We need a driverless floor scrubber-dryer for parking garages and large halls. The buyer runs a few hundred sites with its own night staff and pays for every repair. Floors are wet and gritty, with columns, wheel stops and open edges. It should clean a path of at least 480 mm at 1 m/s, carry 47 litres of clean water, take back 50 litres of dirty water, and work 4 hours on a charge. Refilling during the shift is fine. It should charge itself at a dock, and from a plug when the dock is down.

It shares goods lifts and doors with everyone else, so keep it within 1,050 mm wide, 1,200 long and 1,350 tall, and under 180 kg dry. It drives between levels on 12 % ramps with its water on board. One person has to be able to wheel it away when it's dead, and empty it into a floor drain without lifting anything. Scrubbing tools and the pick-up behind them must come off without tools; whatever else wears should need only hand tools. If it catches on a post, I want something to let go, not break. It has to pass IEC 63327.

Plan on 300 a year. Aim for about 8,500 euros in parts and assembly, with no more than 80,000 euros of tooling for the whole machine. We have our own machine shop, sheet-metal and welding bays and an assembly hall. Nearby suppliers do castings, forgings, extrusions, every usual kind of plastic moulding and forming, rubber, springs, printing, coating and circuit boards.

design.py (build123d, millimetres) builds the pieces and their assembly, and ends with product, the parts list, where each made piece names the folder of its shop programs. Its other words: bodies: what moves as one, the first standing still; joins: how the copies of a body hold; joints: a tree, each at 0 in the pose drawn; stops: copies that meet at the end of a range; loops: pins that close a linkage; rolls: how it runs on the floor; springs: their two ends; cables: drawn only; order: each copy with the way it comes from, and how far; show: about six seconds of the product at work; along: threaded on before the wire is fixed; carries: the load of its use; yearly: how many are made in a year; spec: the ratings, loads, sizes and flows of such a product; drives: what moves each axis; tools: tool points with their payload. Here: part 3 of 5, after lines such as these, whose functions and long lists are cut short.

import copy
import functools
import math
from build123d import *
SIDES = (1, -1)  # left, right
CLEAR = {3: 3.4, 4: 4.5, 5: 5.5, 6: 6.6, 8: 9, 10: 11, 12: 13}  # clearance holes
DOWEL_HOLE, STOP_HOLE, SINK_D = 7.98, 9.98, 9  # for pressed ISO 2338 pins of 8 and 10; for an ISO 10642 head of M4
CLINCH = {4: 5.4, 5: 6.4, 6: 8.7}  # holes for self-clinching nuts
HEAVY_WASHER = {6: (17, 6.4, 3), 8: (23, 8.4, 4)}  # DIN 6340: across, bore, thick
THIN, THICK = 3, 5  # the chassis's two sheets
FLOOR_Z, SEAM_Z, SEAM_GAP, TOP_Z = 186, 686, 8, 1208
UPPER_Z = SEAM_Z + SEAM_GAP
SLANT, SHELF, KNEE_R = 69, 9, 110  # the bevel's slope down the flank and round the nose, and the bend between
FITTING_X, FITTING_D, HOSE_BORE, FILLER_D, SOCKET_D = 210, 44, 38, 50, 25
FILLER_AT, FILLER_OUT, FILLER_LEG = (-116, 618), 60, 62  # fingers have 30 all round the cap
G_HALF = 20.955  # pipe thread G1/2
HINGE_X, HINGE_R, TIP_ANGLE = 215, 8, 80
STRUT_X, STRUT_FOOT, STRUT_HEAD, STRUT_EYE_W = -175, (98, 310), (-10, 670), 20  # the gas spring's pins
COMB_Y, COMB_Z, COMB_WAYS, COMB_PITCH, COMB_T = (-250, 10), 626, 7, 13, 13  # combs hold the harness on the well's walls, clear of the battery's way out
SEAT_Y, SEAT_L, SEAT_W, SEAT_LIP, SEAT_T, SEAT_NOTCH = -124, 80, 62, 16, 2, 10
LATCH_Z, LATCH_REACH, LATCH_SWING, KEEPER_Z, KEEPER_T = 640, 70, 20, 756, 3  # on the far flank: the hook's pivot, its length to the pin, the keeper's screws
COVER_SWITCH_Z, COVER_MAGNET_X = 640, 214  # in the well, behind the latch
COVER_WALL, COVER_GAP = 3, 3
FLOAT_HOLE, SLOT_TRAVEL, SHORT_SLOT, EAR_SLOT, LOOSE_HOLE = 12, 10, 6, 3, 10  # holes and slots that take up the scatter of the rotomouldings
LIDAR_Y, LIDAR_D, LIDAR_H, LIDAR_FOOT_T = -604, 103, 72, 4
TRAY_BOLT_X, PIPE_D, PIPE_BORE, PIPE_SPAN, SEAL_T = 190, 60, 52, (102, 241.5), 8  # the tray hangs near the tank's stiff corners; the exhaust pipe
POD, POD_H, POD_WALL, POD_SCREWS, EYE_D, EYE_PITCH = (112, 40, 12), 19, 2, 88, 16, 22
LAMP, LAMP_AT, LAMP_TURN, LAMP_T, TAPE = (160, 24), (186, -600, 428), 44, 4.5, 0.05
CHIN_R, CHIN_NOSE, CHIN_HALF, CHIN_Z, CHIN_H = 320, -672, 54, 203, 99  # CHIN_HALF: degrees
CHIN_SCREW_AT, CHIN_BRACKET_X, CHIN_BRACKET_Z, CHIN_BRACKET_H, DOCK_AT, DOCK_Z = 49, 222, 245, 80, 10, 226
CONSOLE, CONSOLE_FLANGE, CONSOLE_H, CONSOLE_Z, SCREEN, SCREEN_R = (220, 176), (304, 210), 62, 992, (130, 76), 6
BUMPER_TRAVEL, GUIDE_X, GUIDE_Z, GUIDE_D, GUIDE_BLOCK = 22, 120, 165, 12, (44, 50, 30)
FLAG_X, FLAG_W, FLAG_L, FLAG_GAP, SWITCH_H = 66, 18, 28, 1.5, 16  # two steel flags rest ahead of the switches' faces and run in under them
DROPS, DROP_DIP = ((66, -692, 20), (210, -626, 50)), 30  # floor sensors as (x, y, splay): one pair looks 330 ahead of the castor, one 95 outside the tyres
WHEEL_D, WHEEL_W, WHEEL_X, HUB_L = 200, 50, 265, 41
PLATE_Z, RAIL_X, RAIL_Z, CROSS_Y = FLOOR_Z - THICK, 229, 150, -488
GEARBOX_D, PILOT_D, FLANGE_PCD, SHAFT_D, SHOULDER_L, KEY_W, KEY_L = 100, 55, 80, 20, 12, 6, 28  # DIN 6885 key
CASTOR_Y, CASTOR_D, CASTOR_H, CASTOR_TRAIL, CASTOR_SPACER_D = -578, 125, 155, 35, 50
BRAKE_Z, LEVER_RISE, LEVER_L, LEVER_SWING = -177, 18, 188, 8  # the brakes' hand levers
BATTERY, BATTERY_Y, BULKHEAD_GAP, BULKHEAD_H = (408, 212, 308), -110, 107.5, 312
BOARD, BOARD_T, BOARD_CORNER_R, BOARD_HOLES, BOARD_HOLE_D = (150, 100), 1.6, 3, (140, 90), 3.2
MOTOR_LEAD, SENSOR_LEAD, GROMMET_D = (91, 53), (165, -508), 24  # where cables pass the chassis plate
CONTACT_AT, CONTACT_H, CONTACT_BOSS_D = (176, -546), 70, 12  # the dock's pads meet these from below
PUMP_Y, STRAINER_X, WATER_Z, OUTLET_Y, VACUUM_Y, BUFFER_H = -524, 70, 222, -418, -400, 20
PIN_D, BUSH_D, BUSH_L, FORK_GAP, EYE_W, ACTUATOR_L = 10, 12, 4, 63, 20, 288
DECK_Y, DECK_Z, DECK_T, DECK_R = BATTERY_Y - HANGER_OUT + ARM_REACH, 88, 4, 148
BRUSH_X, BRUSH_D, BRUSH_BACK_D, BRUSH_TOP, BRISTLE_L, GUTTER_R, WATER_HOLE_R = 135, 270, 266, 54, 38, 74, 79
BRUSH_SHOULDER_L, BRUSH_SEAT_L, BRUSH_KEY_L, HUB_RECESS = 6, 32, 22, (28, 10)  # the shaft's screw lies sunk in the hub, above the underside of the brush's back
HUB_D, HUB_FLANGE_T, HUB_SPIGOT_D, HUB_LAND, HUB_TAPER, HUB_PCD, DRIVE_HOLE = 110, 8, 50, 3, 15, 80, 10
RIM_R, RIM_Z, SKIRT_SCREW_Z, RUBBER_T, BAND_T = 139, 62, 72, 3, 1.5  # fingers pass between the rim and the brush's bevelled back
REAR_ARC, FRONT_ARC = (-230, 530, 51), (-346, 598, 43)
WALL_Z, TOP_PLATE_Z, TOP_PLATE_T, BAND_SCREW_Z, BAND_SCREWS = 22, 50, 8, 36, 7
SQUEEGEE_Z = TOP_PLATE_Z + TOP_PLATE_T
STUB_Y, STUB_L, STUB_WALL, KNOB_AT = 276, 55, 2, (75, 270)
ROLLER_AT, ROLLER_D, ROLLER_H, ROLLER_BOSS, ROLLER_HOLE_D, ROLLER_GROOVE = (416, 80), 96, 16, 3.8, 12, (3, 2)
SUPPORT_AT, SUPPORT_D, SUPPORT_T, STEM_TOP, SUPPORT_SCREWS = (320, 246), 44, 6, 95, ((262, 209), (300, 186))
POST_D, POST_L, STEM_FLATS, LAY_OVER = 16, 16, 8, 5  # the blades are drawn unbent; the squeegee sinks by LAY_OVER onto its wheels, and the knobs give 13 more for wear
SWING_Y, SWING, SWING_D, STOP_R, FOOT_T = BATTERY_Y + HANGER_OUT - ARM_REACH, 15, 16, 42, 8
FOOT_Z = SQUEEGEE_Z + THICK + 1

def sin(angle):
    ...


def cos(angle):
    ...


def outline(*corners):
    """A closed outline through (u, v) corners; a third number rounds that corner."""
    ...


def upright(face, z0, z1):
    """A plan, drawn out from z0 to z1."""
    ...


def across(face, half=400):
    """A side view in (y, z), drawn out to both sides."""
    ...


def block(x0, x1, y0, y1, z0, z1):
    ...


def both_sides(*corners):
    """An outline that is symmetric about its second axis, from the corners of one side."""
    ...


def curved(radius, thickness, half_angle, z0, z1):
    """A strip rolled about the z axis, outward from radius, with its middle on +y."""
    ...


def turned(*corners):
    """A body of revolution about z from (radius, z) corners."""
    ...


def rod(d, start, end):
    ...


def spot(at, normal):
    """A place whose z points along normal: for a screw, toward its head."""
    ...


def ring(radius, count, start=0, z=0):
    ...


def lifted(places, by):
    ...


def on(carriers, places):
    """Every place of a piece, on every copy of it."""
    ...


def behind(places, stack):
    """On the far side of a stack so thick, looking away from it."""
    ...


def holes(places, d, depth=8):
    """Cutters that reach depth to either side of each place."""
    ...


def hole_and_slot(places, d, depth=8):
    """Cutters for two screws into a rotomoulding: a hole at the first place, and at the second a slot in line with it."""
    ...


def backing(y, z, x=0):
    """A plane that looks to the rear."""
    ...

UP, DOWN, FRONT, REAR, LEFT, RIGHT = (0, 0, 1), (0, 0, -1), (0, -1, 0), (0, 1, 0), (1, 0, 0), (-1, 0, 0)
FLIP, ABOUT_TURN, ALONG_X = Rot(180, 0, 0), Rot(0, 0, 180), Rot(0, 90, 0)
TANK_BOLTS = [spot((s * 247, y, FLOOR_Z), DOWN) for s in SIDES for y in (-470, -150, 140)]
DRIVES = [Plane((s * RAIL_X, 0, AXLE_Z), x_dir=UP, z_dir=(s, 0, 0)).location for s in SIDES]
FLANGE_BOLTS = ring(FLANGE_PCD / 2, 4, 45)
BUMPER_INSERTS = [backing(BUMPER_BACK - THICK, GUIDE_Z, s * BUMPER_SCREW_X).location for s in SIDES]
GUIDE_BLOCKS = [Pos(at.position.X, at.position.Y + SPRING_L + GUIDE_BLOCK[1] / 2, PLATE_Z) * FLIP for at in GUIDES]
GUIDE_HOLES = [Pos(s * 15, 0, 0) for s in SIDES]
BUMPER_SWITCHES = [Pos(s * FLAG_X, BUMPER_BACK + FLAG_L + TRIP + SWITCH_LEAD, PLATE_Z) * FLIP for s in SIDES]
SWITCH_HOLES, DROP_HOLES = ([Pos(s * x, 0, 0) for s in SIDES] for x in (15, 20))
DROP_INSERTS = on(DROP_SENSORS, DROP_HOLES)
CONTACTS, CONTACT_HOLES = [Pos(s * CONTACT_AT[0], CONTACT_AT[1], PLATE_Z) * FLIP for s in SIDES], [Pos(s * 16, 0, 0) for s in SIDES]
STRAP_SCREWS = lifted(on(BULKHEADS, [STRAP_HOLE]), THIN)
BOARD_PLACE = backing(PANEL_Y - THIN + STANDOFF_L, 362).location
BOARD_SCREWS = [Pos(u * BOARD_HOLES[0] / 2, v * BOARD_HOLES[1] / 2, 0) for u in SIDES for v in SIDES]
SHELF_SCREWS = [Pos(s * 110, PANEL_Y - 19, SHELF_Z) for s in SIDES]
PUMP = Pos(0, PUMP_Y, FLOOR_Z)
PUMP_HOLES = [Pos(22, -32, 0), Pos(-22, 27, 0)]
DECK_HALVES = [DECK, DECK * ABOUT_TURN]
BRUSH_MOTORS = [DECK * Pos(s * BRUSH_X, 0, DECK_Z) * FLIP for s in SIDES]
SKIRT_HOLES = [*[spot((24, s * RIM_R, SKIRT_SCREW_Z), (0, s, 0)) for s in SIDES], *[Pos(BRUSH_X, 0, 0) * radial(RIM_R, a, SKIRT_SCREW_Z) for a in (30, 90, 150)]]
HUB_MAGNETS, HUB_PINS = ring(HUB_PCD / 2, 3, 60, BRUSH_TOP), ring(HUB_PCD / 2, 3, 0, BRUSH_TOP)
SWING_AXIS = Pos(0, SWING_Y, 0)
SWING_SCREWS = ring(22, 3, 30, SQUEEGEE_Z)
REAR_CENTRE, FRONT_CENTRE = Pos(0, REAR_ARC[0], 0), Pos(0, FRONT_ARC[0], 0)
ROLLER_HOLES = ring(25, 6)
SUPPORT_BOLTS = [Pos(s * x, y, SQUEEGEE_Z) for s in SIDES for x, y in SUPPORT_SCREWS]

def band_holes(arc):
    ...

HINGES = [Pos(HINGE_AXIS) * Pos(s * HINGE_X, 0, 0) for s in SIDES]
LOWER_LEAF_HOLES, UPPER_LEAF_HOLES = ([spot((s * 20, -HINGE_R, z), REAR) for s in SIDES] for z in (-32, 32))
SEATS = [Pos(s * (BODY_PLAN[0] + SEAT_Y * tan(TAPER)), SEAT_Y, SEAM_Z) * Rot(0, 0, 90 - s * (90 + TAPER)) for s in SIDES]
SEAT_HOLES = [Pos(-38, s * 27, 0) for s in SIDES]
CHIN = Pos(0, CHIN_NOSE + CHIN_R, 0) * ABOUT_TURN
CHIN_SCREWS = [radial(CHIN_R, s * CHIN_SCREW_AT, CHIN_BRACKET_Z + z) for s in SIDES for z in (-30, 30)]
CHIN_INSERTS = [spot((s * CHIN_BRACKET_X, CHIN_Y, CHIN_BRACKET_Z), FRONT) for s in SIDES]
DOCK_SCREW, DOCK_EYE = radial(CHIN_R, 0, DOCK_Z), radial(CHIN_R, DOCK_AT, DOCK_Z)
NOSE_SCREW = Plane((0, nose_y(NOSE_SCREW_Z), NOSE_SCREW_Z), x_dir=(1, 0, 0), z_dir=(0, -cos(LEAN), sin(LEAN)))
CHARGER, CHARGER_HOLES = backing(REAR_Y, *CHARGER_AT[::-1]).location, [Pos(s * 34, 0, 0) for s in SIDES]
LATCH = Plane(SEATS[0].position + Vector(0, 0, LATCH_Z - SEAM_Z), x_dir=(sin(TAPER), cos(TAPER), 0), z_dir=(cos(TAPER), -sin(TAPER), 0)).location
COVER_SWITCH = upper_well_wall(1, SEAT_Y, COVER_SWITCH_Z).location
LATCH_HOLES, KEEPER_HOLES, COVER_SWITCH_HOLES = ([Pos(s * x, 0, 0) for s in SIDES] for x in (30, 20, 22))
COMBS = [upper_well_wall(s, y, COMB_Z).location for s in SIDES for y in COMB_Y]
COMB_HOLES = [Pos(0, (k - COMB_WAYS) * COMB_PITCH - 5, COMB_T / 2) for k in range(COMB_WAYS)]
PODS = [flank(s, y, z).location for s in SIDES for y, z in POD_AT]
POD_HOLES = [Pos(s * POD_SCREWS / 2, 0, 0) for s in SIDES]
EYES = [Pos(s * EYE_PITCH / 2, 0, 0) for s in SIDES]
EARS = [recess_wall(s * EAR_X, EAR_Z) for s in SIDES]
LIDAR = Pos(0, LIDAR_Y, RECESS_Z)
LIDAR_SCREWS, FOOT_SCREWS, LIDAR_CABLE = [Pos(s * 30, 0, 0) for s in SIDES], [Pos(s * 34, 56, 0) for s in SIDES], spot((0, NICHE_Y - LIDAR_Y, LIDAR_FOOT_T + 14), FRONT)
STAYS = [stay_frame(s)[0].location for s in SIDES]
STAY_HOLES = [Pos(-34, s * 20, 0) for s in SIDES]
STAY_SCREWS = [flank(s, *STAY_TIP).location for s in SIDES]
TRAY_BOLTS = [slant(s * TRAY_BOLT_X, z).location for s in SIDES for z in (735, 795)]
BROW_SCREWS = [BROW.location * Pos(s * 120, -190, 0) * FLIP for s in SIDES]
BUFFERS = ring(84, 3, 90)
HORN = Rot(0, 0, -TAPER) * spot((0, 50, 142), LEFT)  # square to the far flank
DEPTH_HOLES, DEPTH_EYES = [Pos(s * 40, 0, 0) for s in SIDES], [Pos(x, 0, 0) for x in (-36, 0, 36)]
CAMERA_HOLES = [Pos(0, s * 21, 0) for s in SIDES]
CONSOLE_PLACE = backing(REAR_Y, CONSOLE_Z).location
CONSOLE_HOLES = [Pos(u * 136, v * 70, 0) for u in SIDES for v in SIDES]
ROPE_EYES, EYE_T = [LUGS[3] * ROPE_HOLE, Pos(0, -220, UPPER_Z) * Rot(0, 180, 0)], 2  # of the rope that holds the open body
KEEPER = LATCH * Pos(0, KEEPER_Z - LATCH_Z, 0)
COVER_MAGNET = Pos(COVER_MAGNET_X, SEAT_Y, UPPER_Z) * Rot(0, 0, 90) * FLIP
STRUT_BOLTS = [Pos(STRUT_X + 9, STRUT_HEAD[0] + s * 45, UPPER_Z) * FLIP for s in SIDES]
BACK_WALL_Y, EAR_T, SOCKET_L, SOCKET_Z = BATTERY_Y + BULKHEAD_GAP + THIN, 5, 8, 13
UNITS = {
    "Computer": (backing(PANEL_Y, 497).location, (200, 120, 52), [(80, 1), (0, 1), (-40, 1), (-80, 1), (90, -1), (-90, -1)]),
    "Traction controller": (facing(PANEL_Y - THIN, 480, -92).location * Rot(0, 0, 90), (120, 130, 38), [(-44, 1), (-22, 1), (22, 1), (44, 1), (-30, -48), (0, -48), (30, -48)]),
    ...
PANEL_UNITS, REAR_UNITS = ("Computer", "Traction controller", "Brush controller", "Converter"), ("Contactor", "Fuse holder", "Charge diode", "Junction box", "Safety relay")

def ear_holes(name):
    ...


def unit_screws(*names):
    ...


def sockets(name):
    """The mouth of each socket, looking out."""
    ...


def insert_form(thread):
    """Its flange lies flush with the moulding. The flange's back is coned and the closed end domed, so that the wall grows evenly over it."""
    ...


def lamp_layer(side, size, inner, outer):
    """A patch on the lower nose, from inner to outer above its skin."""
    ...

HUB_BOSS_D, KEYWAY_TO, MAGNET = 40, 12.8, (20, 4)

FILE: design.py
def make_support_arm():
    """Stands on two posts on the squeegee's end; the same plate, turned over, serves the other end."""
    with BuildPart() as piece:
        with BuildSketch():
            with Locations(SUPPORT_AT, *SUPPORT_SCREWS):
                Circle(14)
            add(outline(SUPPORT_AT, *SUPPORT_SCREWS))
            for a, b in ((SUPPORT_AT, SUPPORT_SCREWS[0]), (SUPPORT_AT, SUPPORT_SCREWS[1]), SUPPORT_SCREWS):
                SlotCenterPoint(((a[0] + b[0]) / 2, (a[1] + b[1]) / 2), a, 28)
        extrude(amount=SUPPORT_T / 2, both=True)
        with BuildSketch(), Locations(SUPPORT_AT):  # the stem's flats keep the wheel straight
            Circle(5.2)
            Rectangle(STEM_FLATS + 0.4, 12, mode=Mode.INTERSECT)
        extrude(amount=SUPPORT_T, both=True, mode=Mode.SUBTRACT)
        add(holes([Pos(*at) for at in SUPPORT_SCREWS], CLEAR[6]), mode=Mode.SUBTRACT)
    return piece.part


def make_support_post():
    with BuildPart() as piece:
        add(rod(POST_D, (0, 0, 0), (0, 0, POST_L)))
        chamfer(piece.edges().filter_by(GeomType.CIRCLE), 0.5)
        Hole(CLEAR[6] / 2)
    return piece.part


def roller_profile():
    r, top = ROLLER_D / 2, ROLLER_BOSS + ROLLER_H
    return [(5.1, 0), (11, 0), (11, ROLLER_BOSS), (r - 2, ROLLER_BOSS), (r, ROLLER_BOSS + 2), (r, top - 2), (r - 2, top), (5.1, top)]


def make_guard_roller():
    with BuildPart() as piece:
        add(turned(*roller_profile()))
        with BuildSketch(Plane.XZ), Locations((ROLLER_D / 2, ROLLER_BOSS + ROLLER_H / 2)):
            Rectangle(2 * ROLLER_GROOVE[1], ROLLER_GROOVE[0])
        revolve(axis=Axis.Z, mode=Mode.SUBTRACT)
        add(holes(ROLLER_HOLES, ROLLER_HOLE_D, ROLLER_BOSS + ROLLER_H), mode=Mode.SUBTRACT)
    return piece.part


def make_swing_plate():
    """Forked, so that the squeegee slips out of its knobs in a crash. The slot ends the swing.."""
    x, y = KNOB_AT[0], KNOB_AT[1] - SWING_Y
    reach = SWING - math.degrees(0.5 / STOP_R)
    with BuildPart() as piece:
        with BuildSketch(Plane.XY.offset(SQUEEGEE_Z)):
            add(both_sides((32, -32, 28), (36, 70, 60), (x + 22, y - 34, 20), (x + 22, y + 16, 6), (30, y + 16, 6), (30, y - 26, 16)))
            with Locations(*[(s * x, y + 15) for s in SIDES]):
                SlotCenterToCenter(30, CLEAR[8], rotation=90, mode=Mode.SUBTRACT)
            Circle(15.15, mode=Mode.SUBTRACT)
            SlotArc(Edge.make_circle(STOP_R, start_angle=90 - reach, end_angle=90 + reach), 11, mode=Mode.SUBTRACT)
        extrude(amount=THICK)
        add(holes(SWING_SCREWS, 5), mode=Mode.SUBTRACT)
    return piece.part


SWING_L, SWING_FLANGE_T = 30, 7


def swing_profile():
    top, bottom, under, r = FOOT_Z - 0.1, FOOT_Z - SWING_L + 0.1, SQUEEGEE_Z - SWING_FLANGE_T, SWING_D / 2 + 0.05
    return [(r, bottom), (14.5, bottom), (15, bottom + 0.5), (15, under), (30, under), (30, SQUEEGEE_Z), (15, SQUEEGEE_Z), (15, top - 0.5), (14.5, top), (r, top)]


def make_swing_hub():
    """The swing's plain bearing.."""
    with BuildPart() as piece:
        add(turned(*swing_profile()))
        add(holes(SWING_SCREWS, CLEAR[5], SWING_FLANGE_T), mode=Mode.SUBTRACT)
    return piece.part


def make_carrier_foot():
    with BuildPart() as piece:
        with BuildSketch(Plane.XY.offset(FOOT_Z)):
            add(both_sides((40, -32, 4), (40, 22, 10), (15, STOP_R + 14, 8)))
        extrude(amount=FOOT_T)
        add(holes([Pos(0, 0, FOOT_Z)], 12, FOOT_T) + holes([Pos(0, STOP_R, FOOT_Z)], STOP_HOLE, FOOT_T), mode=Mode.SUBTRACT)
    return piece.part


# ---------------------------------------------------------------- Standard parts
HEADS = {  # across and high, by thread
    "ISO4762": {4: (7, 4), 5: (8.5, 5), 6: (10, 6), 8: (13, 8)},
    "ISO7380": {3: (5.7, 1.65), 4: (7.6, 2.2), 5: (9.5, 2.75), 6: (10.5, 3.3)},
    "ISO4017": {6: (10, 4), 8: (13, 5.3)},
    "ISO10642": {4: (8.96, 2.48)},
}


def hexagon(across_flats, z0, z1):
    with BuildPart() as body:
        with BuildSketch(Plane.XY.offset(z0)):
            RegularPolygon(across_flats / 2, 6, major_radius=False)
        extrude(amount=z1 - z0)
    return body.part


def post(d, z0, z1, x=0, y=0):
    return rod(d, (x, y, z0), (x, y, z1))


def case(width, length, z0, z1, radius):
    """A box about the z axis with rounded upright edges."""
    with BuildPart() as body:
        with BuildSketch(Plane.XY.offset(z0)):
            RectangleRounded(width, length, radius)
        extrude(amount=z1 - z0)
    return body.part


def joined(solids, less=()):
    """A bought part, put together from plain solids."""
    with BuildPart() as piece:
        add(solids)
        if less:
            add(less, mode=Mode.SUBTRACT)
    return piece.part


@functools.cache
def make_screw(name):
    standard, size = name.split()
    d, length = (float(v) for v in size.lstrip("M").split("x"))
    wide, high = HEADS[standard][d]
    r, tip = d / 2, min(0.12 * d, 0.6)
    shank = [(0, -length), (r - tip, -length), (r, tip - length)]
    if standard == "ISO4017":
        return joined([turned(*shank, (r, 0), (0, 0)), hexagon(wide, 0, high)])
    if standard == "ISO10642":
        return joined([turned(*shank, (r, -high), (wide / 2, 0), (0, 0))], [hexagon(0.6 * d, -0.7 * high, 0)])
    if standard == "ISO4762":
        crown = [(wide / 2, 0.9 * high), (wide / 2 - 0.1 * high, high)]
    else:
        crown = [(wide / 2, 0.15 * high), (0.45 * wide, 0.45 * high), (0.35 * wide, 0.78 * high), (0.22 * wide, high)]
    return joined([turned(*shank, (r, 0), (wide / 2, 0), *crown, (0, high))], [hexagon((0.8 if standard == "ISO4762" else 0.58) * d, 0.45 * high, high)])


def make_nut(d, across_flats, height, collar=0):
    return joined([hexagon(across_flats, 0, height), post(0.92 * across_flats, 0, height + collar)], [post(d, 0, height + collar)])


def make_tube(outside, bore, z0, z1):
    return joined([post(outside, z0, z1)], [post(bore, z0, z1)])


def make_shoulder_screw(d, length, thread, thread_l, head_d, head_h):
    """ISO 7379: it bears on z = 0."""
    return joined([post(head_d, 0, head_h), post(d - 0.03, -length, 0), post(thread, -length - thread_l, -length)], [hexagon(d / 2, head_h / 2, head_h)])


def make_insert(thread):
    """Blind and flanged, with a knurl and anchor grooves that are drawn plain."""
    return joined([insert_form(thread)], [post(thread, -2 * thread, 0)])


def make_heavy_washer(thread):
    d, bore, thickness = HEAVY_WASHER[thread]
    return make_tube(d, bore, 0, thickness)


def make_clip():
    return joined([post(16, 0, 1)], [post(8, 0, 1), block(0, 9, -3.5, 3.5, 0, 1)])


def make_dowel(d, length):
    r, end = d / 2, d / 10
    return joined([turned((0, 0), (r - end, 0), (r, end), (r, length - end), (r - end, length), (0, length))])


def make_stud(d, length):
    """Self-clinching; its head is flush with the sheet's far face, z = 0."""
    return joined([turned((0, 0), (d / 2, 0), (d / 2, length - 0.6), (d / 2 - 0.6, length), (0, length))])


def make_clinch_nut(d, body, height):
    return joined([post(CLINCH[d], -0.9, 0), post(body, 0, height)], [post(d, -1, height)])


def make_bush():
    return joined([post(BUSH_D + 0.04, -BUSH_L, 0), post(18, 0, 1)], [post(PIN_D + 0.04, -BUSH_L, 1)])


def make_grommet():
    r = GROMMET_D / 2
    return joined([turned((7, -THICK - 3), (r - 1, -THICK - 3), (r + 0.5, -THICK - 1), (r + 0.5, 0), (r + 4, 0), (r + 4, 2.5, 1), (7, 2.5, 1))])


def make_pad():
    return joined([turned((0, 0), (10, 0), (8.4, -6), (0, -6))])


def make_knob(female):
    """A star knob of 38 mm, with an M10 hole right through or an M8 stud."""
    star = [post(20, 0, 18), turned((0, 13), (10, 13), (19, 18), (19, 27), (16, 30), (0, 30))]
    flutes = [at * post(13, 10, 30) for at in ring(21, 6)]
    return joined(star, [*flutes, post(10, 0, 18), post(11, 18, 30)]) if female else joined([*star, post(8, -15, 0)], flutes)


def make_band_knob():
    """A star knob of 25 mm with an M5 stud, at each end of the rear band."""
    return joined([turned((0, 0), (6, 0), (6, 8), (12.5, 11), (12.5, 17), (10.5, 19), (0, 19)), post(5, -10, 0)], [at * post(8, 7, 19) for at in ring(14, 6)])


def make_lid_knob():
    return joined([turned((0, 0), (9, 0), (9, 9), (20, 12), (20, 16), (17, 18), (0, 18))], [post(6, 0, 10)])


# ---------------------------------------------------------------- Drives and wheels
WHEEL_SHAFT, BRUSH_SHAFT = (SHOULDER_L, HUB_L, KEY_L), (BRUSH_SHOULDER_L, BRUSH_SEAT_L, BRUSH_KEY_L)  # the lengths of shoulder, seat and key
SHAFT_TAP = 22


def make_gearmotor(brake):
    """A planetary gearmotor; its flange is z = 0. The traction one ends in a brake and an encoder."""
    body = [post(PILOT_D, 0, 4), turned((0, 0), (GEARBOX_D / 2, 0), (GEARBOX_D / 2, -70), (46, -74), (46, -80), (0, -80))]
    body += [post(88, -160, -80), post(78, -198, -160), block(-10, 10, 36, 62, -150, -126)] if brake else [post(92, -190, -80), post(80, -198, -190), block(-10, 10, 40, 62, -180, -156)]
    sockets = [Rot(0, 0, s * LEVER_RISE) * rod(6.1, (t * 33, 0, BRAKE_Z), (t * 40, 0, BRAKE_Z)) for s in SIDES for t in SIDES if brake]
    return joined(body, [post(28.2, -30.2, 4), *[at * post(8, -16, 0) for at in FLANGE_BOLTS], *sockets])

def make_brake_lever():
    """A yoke on the brake, with a handle that ends under the robot's rear. Pushed outward, it latches the brake off, so that the robot can be wheeled away."""
    yoke = joined([rod(90, (-5, 0, 0), (5, 0, 0))], [rod(81, (-5, 0, 0), (5, 0, 0)), block(-5, 5, -50, -6, -50, 50)])
    return joined([yoke, *[post(6, *sorted((s * 34, s * 43))) for s in SIDES], rod(8, (0, 43, 0), (0, LEVER_L, 0)), rod(14, (0, LEVER_L - 40, 0), (0, LEVER_L, 0))])


def key_form(shaft, top):
    shoulder, seat, key = shaft
    with BuildPart() as body:
        with BuildSketch(Plane.YZ.offset(SHAFT_D / 2 - 3.5)), Locations((0, shoulder + (seat - 1) / 2)):
            SlotOverall(key, KEY_W, rotation=90)
        extrude(amount=top)
    return body.part


def shaft_tip(shaft):
    """It ends just inside the hub, so that the washer clamps."""
    shoulder, seat, _ = shaft
    return shoulder + seat - 1


def make_output_shaft(shaft):
    r, shoulder, end = SHAFT_D / 2 - 0.01, shaft[0], shaft_tip(shaft)
    return joined([turned((0, -30), (14, -30), (14, shoulder), (r, shoulder), (r, end - 1), (r - 1, end), (0, end))], [key_form(shaft, 8), post(8, end - SHAFT_TAP, end)])


def make_key(shaft):
    return key_form(shaft, KEY_W)


TYRE_R, TYRE_Z = 77, WHEEL_X - WHEEL_W / 2 - RAIL_X


def make_wheel_core():
    """Five spokes on a keyed hub; z = 0 is the gearbox's flange."""
    out = TYRE_Z + WHEEL_W
    spoke = Solid.extrude(Plane.XZ.offset(-6) * outline((16, 22), (TYRE_R - 4, 22), (TYRE_R - 4, out - 5), (16, SHOULDER_L + HUB_L - 2)), (0, -12, 0))
    hub, band, web = post(42, SHOULDER_L, SHOULDER_L + HUB_L), make_tube(2 * TYRE_R, 2 * TYRE_R - 10, TYRE_Z + 2, out - 2), post(2 * TYRE_R - 6, 22, 26)
    return joined([hub, band, web, *[Rot(0, 0, 10 + 72 * k) * spoke for k in range(5)]], [post(SHAFT_D, 0, out), block(0, KEYWAY_TO, -KEY_W / 2, KEY_W / 2, 0, out)])


def make_tyre():
    r, out = WHEEL_D / 2, TYRE_Z + WHEEL_W
    return joined([turned((TYRE_R, TYRE_Z + 2), (TYRE_R + 5, TYRE_Z), (r, TYRE_Z, 12), (r, out, 12), (TYRE_R + 5, out), (TYRE_R, out - 2))])


def make_castor_head():
    return joined([post(70, CASTOR_H - 10, CASTOR_H), post(12, CASTOR_H, FLOOR_Z + 15), post(20, CASTOR_H - 17, CASTOR_H - 10)])


def make_castor_fork():
    top, axle = CASTOR_H - 10.2, CASTOR_D / 2
    cheek = outline((26, top - 4), (-26, top - 4), (-CASTOR_TRAIL - 16, axle + 24), (-CASTOR_TRAIL - 16, axle - 14, 10), (-CASTOR_TRAIL + 12, axle - 14, 10), (26, top - 30))
    cheeks = [Solid.extrude(Plane.YZ.offset(s * 21) * cheek, (s * 3, 0, 0)) for s in SIDES]
    bolt = [rod(12, (-29, -CASTOR_TRAIL, axle), (29, -CASTOR_TRAIL, axle)), *[spot((s * 24, -CASTOR_TRAIL, axle), (s, 0, 0)) * hexagon(18, 0, 7) for s in SIDES]]
    return joined([post(72, top - 7, top), *cheeks, *bolt], [post(20.2, top - 7, top)])


def make_plain_wheel(d, width, hub_width, bore):
    r, half, hub = d / 2, width / 2, hub_width / 2
    return joined([turned((bore / 2, -hub), (bore, -hub), (bore, -half), (r, -half, width / 5), (r, half, width / 5), (bore, half), (bore, hub), (bore / 2, hub))])


def make_support_fork():
    """A rigid castor on an M10 stem with two flats."""
    axle, top = SUPPORT_D / 2, SUPPORT_D + 7
    cheek = outline((16, top), (-16, top), (-8, axle - 8, 6), (8, axle - 8, 6))
    cheeks = [Solid.extrude(Plane.YZ.offset(s * 10.5) * cheek, (s * 2.5, 0, 0)) for s in SIDES]
    flats = [Rot(0, 0, turn) * block(STEM_FLATS / 2, 6, -6, 6, top, STEM_TOP) for turn in (0, 180)]
    return joined([*cheeks, block(-13, 13, -15, 15, top - 3, top), rod(6, (-13, 0, axle), (13, 0, axle)), post(10, top, STEM_TOP)], flats)


def make_actuator_case():
    """Hangs from its eye at the origin; the motor stands ahead of the tube."""
    eye = [rod(22, (-EYE_W / 2, 0, 0), (EYE_W / 2, 0, 0)), block(-EYE_W / 2, EYE_W / 2, -10, 10, -35, 0)]
    return joined([*eye, Pos(0, -19, 0) * case(40, 78, -70, -35, 16), post(34, -203, -70), post(36, -143, -70, y=-38)], [rod(PIN_D + 0.1, (-20, 0, 0), (20, 0, 0)), post(EYE_W + 0.2, -203, -72)])


def make_actuator_rod():
    return joined([post(EYE_W, -12, 149)], [rod(PIN_D + 0.1, (-20, 0, 0), (20, 0, 0))])


def make_brush_back():
    """Water is flung against the gutter's outer wall, and runs down through the holes there."""
    gutter = make_tube(2 * GUTTER_R + 20, 2 * GUTTER_R - 20, BRUSH_TOP - 7, BRUSH_TOP)
    cuts = [post(HUB_SPIGOT_D + 0.4, 0, BRUSH_TOP), gutter, post(HUB_D - 4, BRUSH_TOP - 2, BRUSH_TOP), *holes(HUB_PINS, DRIVE_HOLE, 16), *holes(ring(WATER_HOLE_R, 6, 0, BRUSH_TOP), 12, 16)]
    return joined([turned((0, BRISTLE_L), (BRUSH_BACK_D / 2, BRISTLE_L), (BRUSH_BACK_D / 2, BRISTLE_L + 6), (BRUSH_BACK_D / 2 - 15, BRUSH_TOP), (0, BRUSH_TOP))], cuts)


def make_brush_ring():
    return joined([make_tube(HUB_D - 4, HUB_SPIGOT_D + 0.4, BRUSH_TOP - 2, BRUSH_TOP)], holes(HUB_PINS, DRIVE_HOLE))


def make_bristles():
    """Two rows of tufts; the outer one stands upright at the rim, so that the track keeps its width as they wear."""
    def tuft(root, tip, d):
        return Solid.make_loft([Wire.make_circle(d / 2 + 3, Plane((tip, 0, 0))), Wire.make_circle(d / 2, Plane((root, 0, BRISTLE_L - 2)))])

    outer, inner = tuft(BRUSH_BACK_D / 2 - 9, BRUSH_D / 2 - 11.1, 16), tuft(GUTTER_R + 19, GUTTER_R + 27, 12)
    return joined([make_tube(BRUSH_BACK_D, 2 * GUTTER_R + 24, BRISTLE_L - 2, BRISTLE_L), *[Rot(0, 0, 7.5 * k) * (inner if k % 2 else outer) for k in range(48)]])


def hinge_leaf(up):
    """The upper one is slotted along the pin, since the two tanks shrink differently."""
    plate = block(-35, 35, -HINGE_R, 4 - HINGE_R, *sorted((up * 9, up * 46)))
    slots = [Solid.extrude(backing(-HINGE_R, at.position.Z, at.position.X) * SlotCenterToCenter(SHORT_SLOT, CLEAR[6]).face(), (0, 4, 0)) for at in UPPER_LEAF_HOLES]
    return joined([plate], slots if up > 0 else hole_and_slot(LOWER_LEAF_HOLES, CLEAR[6]))


def make_lower_leaf():
    """Its two lugs stop the upper leaf."""
    on_stop = lambda run: (run * sin(TIP_ANGLE) - 4 * cos(TIP_ANGLE), run * cos(TIP_ANGLE) + 4 * sin(TIP_ANGLE))
    lug = outline((-HINGE_R, -18), (0, -18), on_stop(23), on_stop(4), (-HINGE_R, -4))
    ends = [Solid.extrude(Plane.YZ.offset(s * 17.3) * lug, (s * 17.7, 0, 0)) for s in SIDES] + [rod(14, (s * 17.3, 0, 0), (s * 35, 0, 0)) for s in SIDES]
    return joined([hinge_leaf(-1), *ends, rod(8, (-35, 0, 0), (35, 0, 0))])


def make_upper_leaf():
    return joined([hinge_leaf(1), rod(14, (-17, 0, 0), (17, 0, 0)), block(-17, 17, -HINGE_R, 4 - HINGE_R, 0, 9)], [rod(8.1, (-35, 0, 0), (35, 0, 0))])


HOOK_SPAN, LOCK_D, KEEPER_PIN_D = (6, 10), 18, 8  # the hook lies this far off the flank, outside the seat plate's lip


def make_latch_case():
    room = [post(LOCK_D + 0.2, 2, 16), block(-19, 19, -16, 22, HOOK_SPAN[0] - 0.1, HOOK_SPAN[1] + 0.1)]
    return joined([case(44, 44, 0, 16, 3), case(80, 22, 0, 4, 6)], room + hole_and_slot(LATCH_HOLES, CLEAR[6]))


def make_latch_hook():
    """Sprung shut. The keeper's pin pushes it aside by its ramp as the body closes, and only the key turns it back.."""
    throat, under = -KEEPER_PIN_D / 2 - 0.3, LATCH_REACH + KEEPER_PIN_D / 2 + 0.3
    blade = outline((12, -12, 10), (12, 12), (throat, 44, 20), (throat, under, 2), (7, under), (7, under + 2), (-8, under + 24), (-17, under + 24, 4), (-17, 40, 20), (-10, 16), (-12, -12, 10))
    return joined([upright(blade, *HOOK_SPAN), post(LOCK_D, 2.1, 19)], [block(-1, 1, -4, 4, 13, 19)])


def make_latch_keeper():
    pin_y, head = LATCH_Z + LATCH_REACH - KEEPER_Z, HOOK_SPAN[1] + 3
    plate = upright(both_sides((33, 13, 6), (33, -13, 6), (10, pin_y - 8, 6)), 0, KEEPER_T)
    return joined([plate, post(KEEPER_PIN_D, KEEPER_T, head, y=pin_y), post(KEEPER_PIN_D + 4, head, head + 2, y=pin_y)], holes(KEEPER_HOLES, LOOSE_HOLE))


def strut_eye():
    half = STRUT_EYE_W / 2 - 0.1
    return joined([rod(20, (-half, 0, 0), (half, 0, 0)), post(12, 0, 24)], [rod(PIN_D + 0.1, (-10, 0, 0), (10, 0, 0))])


def make_strut_tube():
    """The gas spring stands rod down, so that its oil damps the end of the stroke."""
    return joined([Rot(180, 0, 0) * strut_eye(), post(18, -310, -22)], [post(8.1, -310, -32)])


def make_strut_rod():
    return joined([strut_eye(), post(8, 24, 300)])


# ---------------------------------------------------------------- Water and air
G_QUARTER = 13.157  # pipe thread G1/4
ELBOW_OUT, ELBOW_LEG, PUMP_AXIS, PUMP_HEAD_X, TEE_Z = 36, 66, WATER_Z - FLOOR_Z, 25, 82
DRAIN_OUT, DRAIN_LEG, SPIGOT_IN, SNAP_D, BOWL_TOP, BOWL_END = 56, 48, 36, 42, 16, -52


def elbow(d, z0, out, radius, leg):
    """A pipe that rises from z0, turns toward -y at height out, and ends leg from the axis."""
    bend = Solid.revolve(Face(Wire.make_circle(d / 2, Plane.XY.offset(out - radius))), 90, Axis((0, -radius, out - radius), (1, 0, 0)))
    return [post(d, z0, out - radius), bend, rod(d, (0, -radius, out), (0, -leg, out))]


def bead(play=0):
    """The ring on a fitting's inner end over which basket and float cage snap, or with play the groove for it."""
    r = HOSE_BORE / 2
    return turned((r - 1, -25 - play), (r, -25 - play), (r + 0.6 + play, -22 - play), (r + 0.6 + play, -21.2 + play), (r, -20 + play), (r - 1, -20 + play))


def slits():
    """They part a socket into six fingers, and end on the spigot."""
    return [Rot(0, 0, 60 * k) * block(-30, 30, -1.5, 1.5, 1 - SPIGOT_IN, -14) for k in range(3)]


def make_drain_elbow():
    return joined([post(FITTING_D + 16, 0, 4), post(FITTING_D, -7, 0), *elbow(HOSE_BORE, 0, DRAIN_OUT, 22, DRAIN_LEG)], elbow(HOSE_BORE - 6, -7, DRAIN_OUT, 22, DRAIN_LEG))


def make_tank_elbow():
    return joined([post(FITTING_D + 16, 0, 4), post(FITTING_D, -8, 0), bead(), *elbow(HOSE_BORE, -SPIGOT_IN, ELBOW_OUT, 26, ELBOW_LEG)], elbow(HOSE_BORE - 6, -SPIGOT_IN, ELBOW_OUT, 26, ELBOW_LEG))


def make_tank_spigot():
    return joined([post(FITTING_D + 16, 0, 4), post(FITTING_D, -8, 0), bead(), post(HOSE_BORE, -SPIGOT_IN, 40)], [post(HOSE_BORE - 6, -SPIGOT_IN, 40)])


def make_filler():
    return joined([post(FILLER_D + 20, 0, 4), *elbow(FILLER_D, -8, FILLER_OUT, 38, FILLER_LEG)], elbow(FILLER_D - 8, -8, FILLER_OUT, 38, FILLER_LEG))


def make_filler_cap():
    return joined([post(FILLER_D + 10, -14, 4)], [post(FILLER_D, -14, 0), post(2, 0, 4), *[at * post(6, -14, 4) for at in ring(FILLER_D / 2 + 6.5, 12)]])


def make_tank_socket():
    return joined([post(SOCKET_D + 16, 0, 5), post(SOCKET_D, -12, 0)], [post(G_HALF, -9, 5), post(14, -12, 0)])


def make_socket_plug():
    return joined([post(G_HALF, -7, 5), hexagon(27, 5, 14)])


def make_ball_valve():
    return joined([post(G_HALF, -7, 5), hexagon(27, 5, 15), post(30, 15, 55), post(12.7, 55, 78), rod(10, (0, 0, 32), (54, 0, 32)), rod(13, (51, 0, 32), (54, 0, 32))], [post(9, -7, 78)])


def make_valve_handle():
    """On a long stem, under the chassis."""
    return joined([rod(18, (46, 0, 32), (56, 0, 32)), block(51, 56, -7, 7, 32, 80)], [rod(10.1, (46, 0, 32), (54.1, 0, 32)), rod(13.1, (50.9, 0, 32), (54.1, 0, 32))])


def make_pump():
    along = lambda d, x0, x1: rod(d, (x0, 0, PUMP_AXIS), (x1, 0, PUMP_AXIS))
    body = [case(84, 78, 0, EAR_T, 6), block(-20, 20, -12, 12, EAR_T, PUMP_AXIS), along(44, -70, 5), along(54, 5, 45), post(22, PUMP_AXIS, 66, x=PUMP_HEAD_X)]
    return joined(body, [along(G_QUARTER, 33, 45), along(7, 22, 33), post(G_QUARTER, 54, 66, x=PUMP_HEAD_X), post(7, PUMP_AXIS, 54, x=PUMP_HEAD_X), *holes(PUMP_HOLES, CLEAR[5])])


def make_strainer():
    along = lambda d, x0, x1: rod(d, (x0, 0, PUMP_AXIS), (x1, 0, PUMP_AXIS))
    barb = lambda d: rod(d, (STRAINER_X, 0, PUMP_AXIS), (STRAINER_X, 36, PUMP_AXIS))
    return joined([along(G_QUARTER, 35, 45), along(22, 45, STRAINER_X), post(40, BOWL_TOP - 10, 52, x=STRAINER_X), barb(12.7)], [along(7, 35, STRAINER_X), post(28, BOWL_TOP, 48, x=STRAINER_X), post(34, BOWL_TOP - 10, BOWL_TOP, x=STRAINER_X), barb(9)])


def make_strainer_bowl():
    """Hangs below the chassis, with ribs for the fingers."""
    return joined([post(34, BOWL_END, BOWL_TOP), *[at * post(5, BOWL_END, -12) for at in ring(17, 8)]], [post(28, BOWL_END + 3, BOWL_TOP)])


def make_solenoid():
    """One inlet below and a barb for each brush."""
    x, tee = PUMP_HEAD_X, lambda d: rod(d, (PUMP_HEAD_X - 32, 0, TEE_Z), (PUMP_HEAD_X + 32, 0, TEE_Z))
    return joined([post(G_QUARTER, 56, 66, x=x), post(26, 66, 94, x=x), Pos(x, 0, 0) * case(30, 34, 94, 128, 5), tee(8)], [post(7, 56, TEE_Z, x=x), tee(5)])


def make_nozzle():
    return joined([hexagon(13, 0, 6), post(8, -8, 28), post(6.5, -26, -8)], [post(4.5, -26, 28)])


FLOAT_Y, FLOAT_TOP, FLOAT_BOTTOM, FLOAT_D = 50, -52, -145, 56
CAGE_SLOTS = 12  # the air passes over the ball without lifting it


def make_float_cage():
    """Snapped on the vacuum port; its origin is the port's, with the robot's axes."""
    inward = Vector(0, sin(SLANT), -cos(SLANT))
    knee = inward * (FLOAT_Y / sin(SLANT))
    way = lambda d, start: [rod(d, inward * start, knee), Pos(knee) * Solid.make_sphere(d / 2 + 1), post(d, FLOAT_TOP - 6, knee.Z, y=FLOAT_Y)]
    slots = [Pos(0, FLOAT_Y, 0) * Rot(0, 0, 360 * k / CAGE_SLOTS) * block(-40, 40, -4, 4, FLOAT_BOTTOM + 12, FLOAT_TOP - 14) for k in range(CAGE_SLOTS // 2)]
    room = [rod(HOSE_BORE, inward * 14, inward * SPIGOT_IN), *[spot((0, 0, 0), -inward) * cut for cut in (bead(0.1), *slits())], *way(HOSE_BORE - 6, 14), post(FLOAT_D + 6, FLOAT_BOTTOM + 3, FLOAT_TOP - 4, y=FLOAT_Y)]
    return joined([*way(SNAP_D, 14), post(FLOAT_D + 12, FLOAT_BOTTOM, FLOAT_TOP, y=FLOAT_Y)], room + slots)


def make_float():
    return joined([Pos(0, FLOAT_Y, FLOAT_BOTTOM + 3 + FLOAT_D / 2) * Solid.make_sphere(FLOAT_D / 2)])


def make_basket():
    slots = [Rot(0, 0, 20 * k) * block(-40, 40, -1.5, 1.5, -94, -48) for k in range(9)]
    return joined([post(SNAP_D, -39, -14), post(70, -100, -39)], [post(HOSE_BORE, -42, -14), bead(0.1), *slits(), post(66, -98, -42), *slots])


PLUG_END, BARB_H = spot((0, -60, DRAIN_OUT), FRONT), 1
CUFF_D, HOSE_BAND_W, HOSE_BAND_T, HOSE_CLAMP_Z = 48, 9, 0.7, -10  # DIN 3017 worm-drive clamp


def make_drain_plug():
    """Shuts the drain hose, and hangs it on the tank by a barb."""
    r = HOSE_BORE / 2
    spigot = [rod(HOSE_BORE, (0, -34, DRAIN_OUT), PLUG_END.position), PLUG_END * turned((0, 0), (r, 0), (r + BARB_H, -6), (0, -6))]
    return joined([block(-12, 12, -34, 12, 0, 4), block(-12, 12, -34, -24, 0, DRAIN_OUT), rod(50, (0, -24, DRAIN_OUT), (0, -34, DRAIN_OUT)), *spigot], holes([Pos()], CLEAR[6]))


def make_cuff():
    """Moulded on a hose's end; z = 0 is the end of the spigot that it is stretched over."""
    r = HOSE_BORE / 2
    return joined([turned((r - 1, -20), (r, -22), (CUFF_D / 2, -22), (CUFF_D / 2, 0), (22.5, CUFF_L), (r - 3, CUFF_L), (r - 3, 0), (r - 1, 0))])


def make_hose_clamp():
    """Keeps the drain hose on the tank's elbow while its other end is handled."""
    worm = CUFF_D / 2 + 5.5
    housing = [block(-9, 9, CUFF_D / 2 - 2, worm, -5.5, 5.5), rod(11, (-9, worm, 0), (9, worm, 0)), spot((9, worm, 0), LEFT) * hexagon(7, 0, 9)]
    return joined([post(CUFF_D + 2 * HOSE_BAND_T, -HOSE_BAND_W / 2, HOSE_BAND_W / 2), *housing], [post(CUFF_D, -6, 6)])


def make_buffer():
    return joined([post(20, 0, BUFFER_H)], [post(6, 0, 8), post(6, BUFFER_H - 8, BUFFER_H)])


VACUUM_TOP, CUFF_L = 200, 10


def make_vacuum_motor():
    """A bypass unit, fan uppermost, with a foam silencer on its horn."""
    feet = [Rot(0, 0, 90 + 120 * k) * block(0, 95, -11, 11, BUFFER_H, BUFFER_H + 4) for k in range(3)]
    body = [*feet, post(88, BUFFER_H, 110), turned((0, 110), (72.5, 110, 8), (72.5, 175, 14), (0, 175)), post(HOSE_BORE, 175, VACUUM_TOP), HORN * post(38, 0, 100), HORN * post(PIPE_BORE - 0.1, 72, 130)]
    room = [post(HOSE_BORE - 6, 150, VACUUM_TOP - 3), post(132, 126, 160), HORN * post(32, 0, 127), post(10.1, 30, 126), post(44, 44.8, 95.2)]
    grilles = holes(on([Pos(0, 0, VACUUM_TOP), HORN * Pos(0, 0, 130)], [Pos(), *ring(10.5, 6)]), 9.5, 4)
    return joined(body, [*room, *grilles, *holes(lifted(BUFFERS, BUFFER_H), CLEAR[6])])


def make_vacuum_fan():
    """Armature, shaft and fan."""
    vanes = [at * Rot(0, 0, 45 * k + 35) * block(-17, 17, -0.6, 0.6, 133, 156) for k, at in enumerate(ring(38, 8))]
    return joined([post(10, 31, 138), post(43, 45, 95), post(116, 131, 133), *vanes])


# ---------------------------------------------------------------- Electrics
TERMINAL_X, LEVEL_HEAD = 165, Pos(0, 24, 14)


def make_battery():
    width, length, height = BATTERY
    grips = [block(s * 110 - 12, s * 110 + 12, -60, 60, height - 22, height) for s in SIDES]
    return joined([case(width, length, 0, height, 8), *[post(18, height, height + 14, x=s * TERMINAL_X, y=60) for s in SIDES], post(14, height, height + 10, x=TERMINAL_X, y=-60)], grips)


def make_unit(name):
    """A boxed unit with its sockets and an ear at each end; those on the panel have cooling fins."""
    width, length, depth = UNITS[name][1]
    fins = [block(-width / 2, width / 2, y - 2.5, y + 2.5, depth - 8, depth) for y in range(-length // 2 + 10, length // 2 - 5, 10)] if name in PANEL_UNITS else []
    plugs = [at * post(14, -SOCKET_L - 1, 0) for at in sockets(name)]
    return joined([case(width, length, 0, depth, 4), case(width + 32, 22, 0, EAR_T, 6), *plugs], holes(ear_holes(name), CLEAR[5]) + fins)


def make_bumper_switch():
    return joined([case(18, 18, 0, SWITCH_H, 2), case(40, 12, 0, 5, 3)], holes(SWITCH_HOLES, CLEAR[4]))


def make_cover_switch():
    """Its face looks up at the magnet, 4 away; it lets go when the seam has opened by 10 more."""
    return joined([block(-13, 13, -9, UPPER_Z - 16 - COVER_SWITCH_Z, 0, 13), case(62, 18, 0, 4, 4)], hole_and_slot(COVER_SWITCH_HOLES, CLEAR[6]))


def make_cover_magnet():
    return joined([case(26, 13, 0, 12, 2), case(62, 13, 0, 4, 4)], hole_and_slot(COVER_SWITCH_HOLES, CLEAR[6]))


def make_drop_sensor():
    """Its window looks ahead and down."""
    window = Plane((0, 10, 13), x_dir=RIGHT, z_dir=(0, cos(DROP_DIP), sin(DROP_DIP)))
    body = joined([case(24, 30, 0, 22, 3)], [window.location * block(-20, 20, -20, 20, 0, 20), window.location * post(12, -1, 0)])
    return joined([body, case(54, 14, 0, 4, 4)], hole_and_slot(DROP_HOLES, CLEAR[6]))


def make_dock_contact():
    """A brass shoe on an insulating block, whose neck carries the terminal through the chassis."""
    shoe = across(outline((-16, CONTACT_H - 10), (16, CONTACT_H - 10), (16, CONTACT_H - 8), (6, CONTACT_H), (-16, CONTACT_H)), 9)
    return joined([case(20, 34, 0, CONTACT_H - 10, 3), shoe, case(44, 16, 0, 5, 4), post(CONTACT_BOSS_D, -14, 0)], holes(CONTACT_HOLES, CLEAR[5]))


CHARGER_LEADS = [*[spot((s * 10, 36, SOCKET_Z), REAR) for s in SIDES], spot((32, 16, SOCKET_Z), LEFT)]  # plus, minus and the interlock contact


def make_charging_socket():
    """For the charger's plug, under a sprung flap. The plug opens an interlock contact as it goes in."""
    body = [case(48, 56, 0, 26, 6), case(86, 18, 0, 4, 6), post(38, 26, 31), block(-8, 8, 16, 25, 26, 33), *[at * post(14, -SOCKET_L - 1, 0) for at in CHARGER_LEADS]]
    return joined(body, hole_and_slot(CHARGER_HOLES, CLEAR[6]))


def make_lidar():
    r = LIDAR_D / 2
    body = turned((0, 0), (r, 0), (r, 19), (r - 1.5, 20), (r - 1.5, 56), (r, 57), (r, LIDAR_H, 5), (0, LIDAR_H))
    return joined([body, rod(10, (0, 40, 14), (0, 58, 14))], [at * post(4, 0, 9) for at in LIDAR_SCREWS])


def make_sonar():
    return joined([case(46, 22, -10, 0, 3), *[at * post(EYE_D, 0, 3) for at in EYES]], [at * post(EYE_D - 3, 2, 3) for at in EYES])


def make_side_sensor():
    return joined([case(90, 26, -20, 0, 12)], [post(12, -1, 0, x=s * 26) for s in SIDES])


def make_camera():
    """Its back is z = 0; its face looks a little down. A shallow channel runs along its top, and it is narrower below the lens."""
    side, half = outline((-34, 0), (42, 0), (36, 80, 5), (-32, 68, 5)), 24
    look = Plane((0, 2, 74), x_dir=(1, 0, 0), z_dir=(0, -sin(10), cos(10))).location
    with BuildPart() as piece:
        add(across(side, half))
        add(upright(both_sides((half, 50), (half, -6, 6), (half - 4, -12, 6), (half - 4, -40)), 0, 90), mode=Mode.INTERSECT)
        add(across(outline((40.5, 0), (50, 0), (50, 68), (35.4, 68)), 9), mode=Mode.SUBTRACT)
        add([look * post(26, -3, 3, y=10), look * post(12, -2, 3, y=-19), *[at * post(4, 0, 10) for at in CAMERA_HOLES]], mode=Mode.SUBTRACT)
    return piece.part


def make_depth_camera():
    return joined([case(112, 28, 0, 27, 12)], [*[at * post(4, 0, 10) for at in DEPTH_HOLES], *[at * post(13, 26, 27) for at in DEPTH_EYES]])


def make_dock_receiver():
    inside = CHIN_R - COVER_WALL
    return joined([Rot(0, 0, -DOCK_AT / 2) * curved(inside - 22, 22, DOCK_AT / 2 + 3, DOCK_Z - 19, DOCK_Z + 19), DOCK_EYE * case(13, 31, -8, -0.5, 6.4)], holes([DOCK_SCREW], 4, 14))


def make_panel_device(*head):
    """For a 22 mm panel hole; head is its outline above the panel."""
    return joined([post(22, -14, 0), post(20, -38, -14), turned((0, 0), *head)])


def make_stop_button():
    return make_panel_device((15, 0), (15, 8), (10, 9), (10, 16), (20, 18), (20, 28, 6), (0, 28))


def make_key_switch():
    return joined([make_panel_device((14, 0), (14, 8), (0, 8)), block(-1, 1, -10, 10, 8, 32)])


def make_sounder():
    return joined([make_panel_device((14, 0), (14, 2), (0, 2))], [at * post(2.5, 0.5, 2) for at in [Pos(), *ring(7, 6)]])


def make_screen():
    return joined([case(SCREEN[0] + 16, SCREEN[1] + 16, 0, 3, 6), case(SCREEN[0] - 1, SCREEN[1] - 1, -20, 0, 6)])


def make_led_strip(side):
    return lamp_layer(side, (LAMP[0] - 18, LAMP[1] - 16), TAPE, LAMP_T - 2.2)


def make_level_sensor():
    """Reads through the tank's wall; one screw holds its ear."""
    return joined([LEVEL_HEAD * turned((0, -14), (14, -14), (14, 0, 3), (0, 0)), block(-9, 9, -9, 24, 0, 4)], holes([Pos()], CLEAR[6]))


def make_rope_eye():
    return joined([post(14, 0, EYE_T), block(-3, 3, 0, 14, 0, EYE_T), rod(6, (0, 12, 3.1), (0, 30, 3.1))], holes([Pos()], CLEAR[6]))


def make_cable_comb():
    """Each cable is pushed into its way through a narrower mouth."""
    ways = [at * cut for at in COMB_HOLES for cut in (rod(10.4, (-9, 0, 0), (9, 0, 0)), block(-9, 9, -1.8, 1.8, 0, COMB_T))]
    return joined([block(-8, 8, -10, 10, 0, 4), block(-8, 8, COMB_HOLES[0].position.Y - 8, -10, 0, COMB_T)], ways + holes([Pos()], CLEAR[6]))


def make_cable_clip():
    return joined([block(-9, 12, -7, 7, 0, 4), block(11, 37, -7, 7, 0, 15)], [*holes([Pos()], CLEAR[6]), block(14, 34, -7, 7, 3, 13)])


# ---------------------------------------------------------------- Screws: each set's standard name and its places
# Those in steel that have no lock nut are set with medium thread locker.
SHAFT_WASHERS = lifted(DRIVES, SHOULDER_L + HUB_L) + lifted(BRUSH_MOTORS, BRUSH_SHOULDER_L + BRUSH_SEAT_L)
BUMPER_WASHERS, SENSOR_WASHERS = lifted(BUMPER_INSERTS, THICK), behind(on(BUMPER_SWITCHES, SWITCH_HOLES), THICK)
HINGE_WASHERS, KEEPER_WASHERS = lifted(on(HINGES, UPPER_LEAF_HOLES), 4), lifted(on([KEEPER], KEEPER_HOLES), KEEPER_T)
CONSOLE_WASHERS = lifted(on([CONSOLE_PLACE], CONSOLE_HOLES), COVER_WALL)
FLOAT_WASHERS, TANK_WASHERS = lifted(on(STAYS, STAY_HOLES) + TRAY_BOLTS, THIN), lifted(TANK_BOLTS, THICK)
BAND_KNOBS = lifted(on([REAR_CENTRE], band_holes(REAR_ARC)[:: BAND_SCREWS - 1]), RUBBER_T + BAND_T)
SCREWS = {
    "Drive bolt": ("ISO4017 M8x16", on(DRIVES, lifted(FLANGE_BOLTS, THICK))),
    "Brush motor bolt": ("ISO4017 M8x16", on(BRUSH_MOTORS, lifted(FLANGE_BOLTS, DECK_T))),
    "Shaft screw": ("ISO4017 M8x20", lifted(SHAFT_WASHERS, HEAVY_WASHER[8][2])),  # set with thread locker; the key takes the torque
    "Tank bolt": ("ISO4762 M8x20", lifted(TANK_WASHERS, HEAVY_WASHER[8][2])),
    "Guide screw": ("ISO4762 M5x35", lifted(on(GUIDE_BLOCKS, GUIDE_HOLES), GUIDE_BLOCK[2])),
    "Bumper screw": ("ISO4762 M8x20", lifted(BUMPER_WASHERS, HEAVY_WASHER[8][2])),
    "Sensor screw": ("ISO4762 M4x20", lifted(on(BUMPER_SWITCHES, SWITCH_HOLES), 5)),
    "Drop screw": ("ISO7380 M6x12", lifted(DROP_INSERTS, 4)),
    "Contact screw": ("ISO4762 M5x10", lifted(on(CONTACTS, CONTACT_HOLES), 5)),
    "Charger screw": ("ISO7380 M6x12", lifted(on([CHARGER], CHARGER_HOLES), 4)),
    "Strut screw": ("ISO4762 M6x16", lifted(STRUT_BOLTS, THICK)),
    "Strap screw": ("ISO4762 M6x12", STRAP_SCREWS),
    "Anchor screw": ("ISO7380 M6x10", lifted(ROPE_EYES[:1], EYE_T)),
    "Rope screw": ("ISO7380 M6x12", lifted(ROPE_EYES[1:], EYE_T)),
    "Unit screw": ("ISO4762 M5x10", lifted(unit_screws("Inertial unit"), EAR_T)),

    "Board screw": ("ISO7380 M3x8", lifted(on([BOARD_PLACE], BOARD_SCREWS), BOARD_T)),
    "Shelf screw": ("ISO4762 M5x10", SHELF_SCREWS),
    "Pump screw": ("ISO4762 M5x10", lifted(on([PUMP], PUMP_HOLES), EAR_T)),
    "Skirt screw": ("ISO7380 M5x10", lifted(on(DECK_HALVES, SKIRT_HOLES), THICK + RUBBER_T + BAND_T)),
    "Blade screw": ("ISO7380 M5x10", lifted(on([REAR_CENTRE], band_holes(REAR_ARC)[1:-1]) + on([FRONT_CENTRE], on(band_holes(FRONT_ARC), [FLIP])), RUBBER_T + BAND_T)),
    "Swing screw": ("ISO4762 M5x12", lifted(on([SWING_AXIS], on(SWING_SCREWS, [FLIP])), SWING_FLANGE_T)),
    "Support bolt": ("ISO4017 M6x30", lifted(SUPPORT_BOLTS, POST_L + SUPPORT_T)),
    "Lower hinge screw": ("ISO7380 M6x12", lifted(on(HINGES, LOWER_LEAF_HOLES), 4)),
    "Upper hinge screw": ("ISO7380 M6x16", lifted(HINGE_WASHERS, 1.6)),
    "Latch screw": ("ISO7380 M6x12", lifted(on([LATCH], LATCH_HOLES), 4)),
    "Keeper screw": ("ISO7380 M6x16", lifted(KEEPER_WASHERS, HEAVY_WASHER[6][2])),
    "Cover switch screw": ("ISO7380 M6x12", lifted(on([COVER_SWITCH], COVER_SWITCH_HOLES), 4)),
    "Cover magnet screw": ("ISO7380 M6x12", lifted(on([COVER_MAGNET], COVER_SWITCH_HOLES), 4)),
    "Comb screw": ("ISO7380 M6x12", lifted(COMBS, 4)),
    "Seat screw": ("ISO7380 M6x12", lifted(on(SEATS, SEAT_HOLES), SEAT_T)),
    "Chin bracket screw": ("ISO7380 M6x12", lifted(CHIN_INSERTS, THIN)),
    "Chin screw": ("ISO7380 M4x10", on([CHIN], CHIN_SCREWS)),
    "Dock screw": ("ISO7380 M4x10", [CHIN * DOCK_SCREW]),
    "Pod screw": ("ISO7380 M4x30", lifted(on(PODS, POD_HOLES), POD_H)),
    "Lower cover screw": ("ISO7380 M4x10", [plane.location for plane in (*EARS, NOSE_SCREW)]),
    "Upper cover screw": ("ISO7380 M4x10", STAY_SCREWS + BROW_SCREWS),
    "Foot screw": ("ISO4762 M5x12", lifted(on([LIDAR], FOOT_SCREWS), LIDAR_FOOT_T)),
    "Lidar screw": ("ISO10642 M4x10", on([LIDAR], on(LIDAR_SCREWS, [FLIP]))),
    "Stay screw": ("ISO4762 M6x16", lifted(FLOAT_WASHERS[:4], HEAVY_WASHER[6][2])),
    "Tray screw": ("ISO4762 M6x16", lifted(FLOAT_WASHERS[4:], HEAVY_WASHER[6][2])),
    "Console screw": ("ISO7380 M6x16", lifted(CONSOLE_WASHERS, HEAVY_WASHER[6][2])),
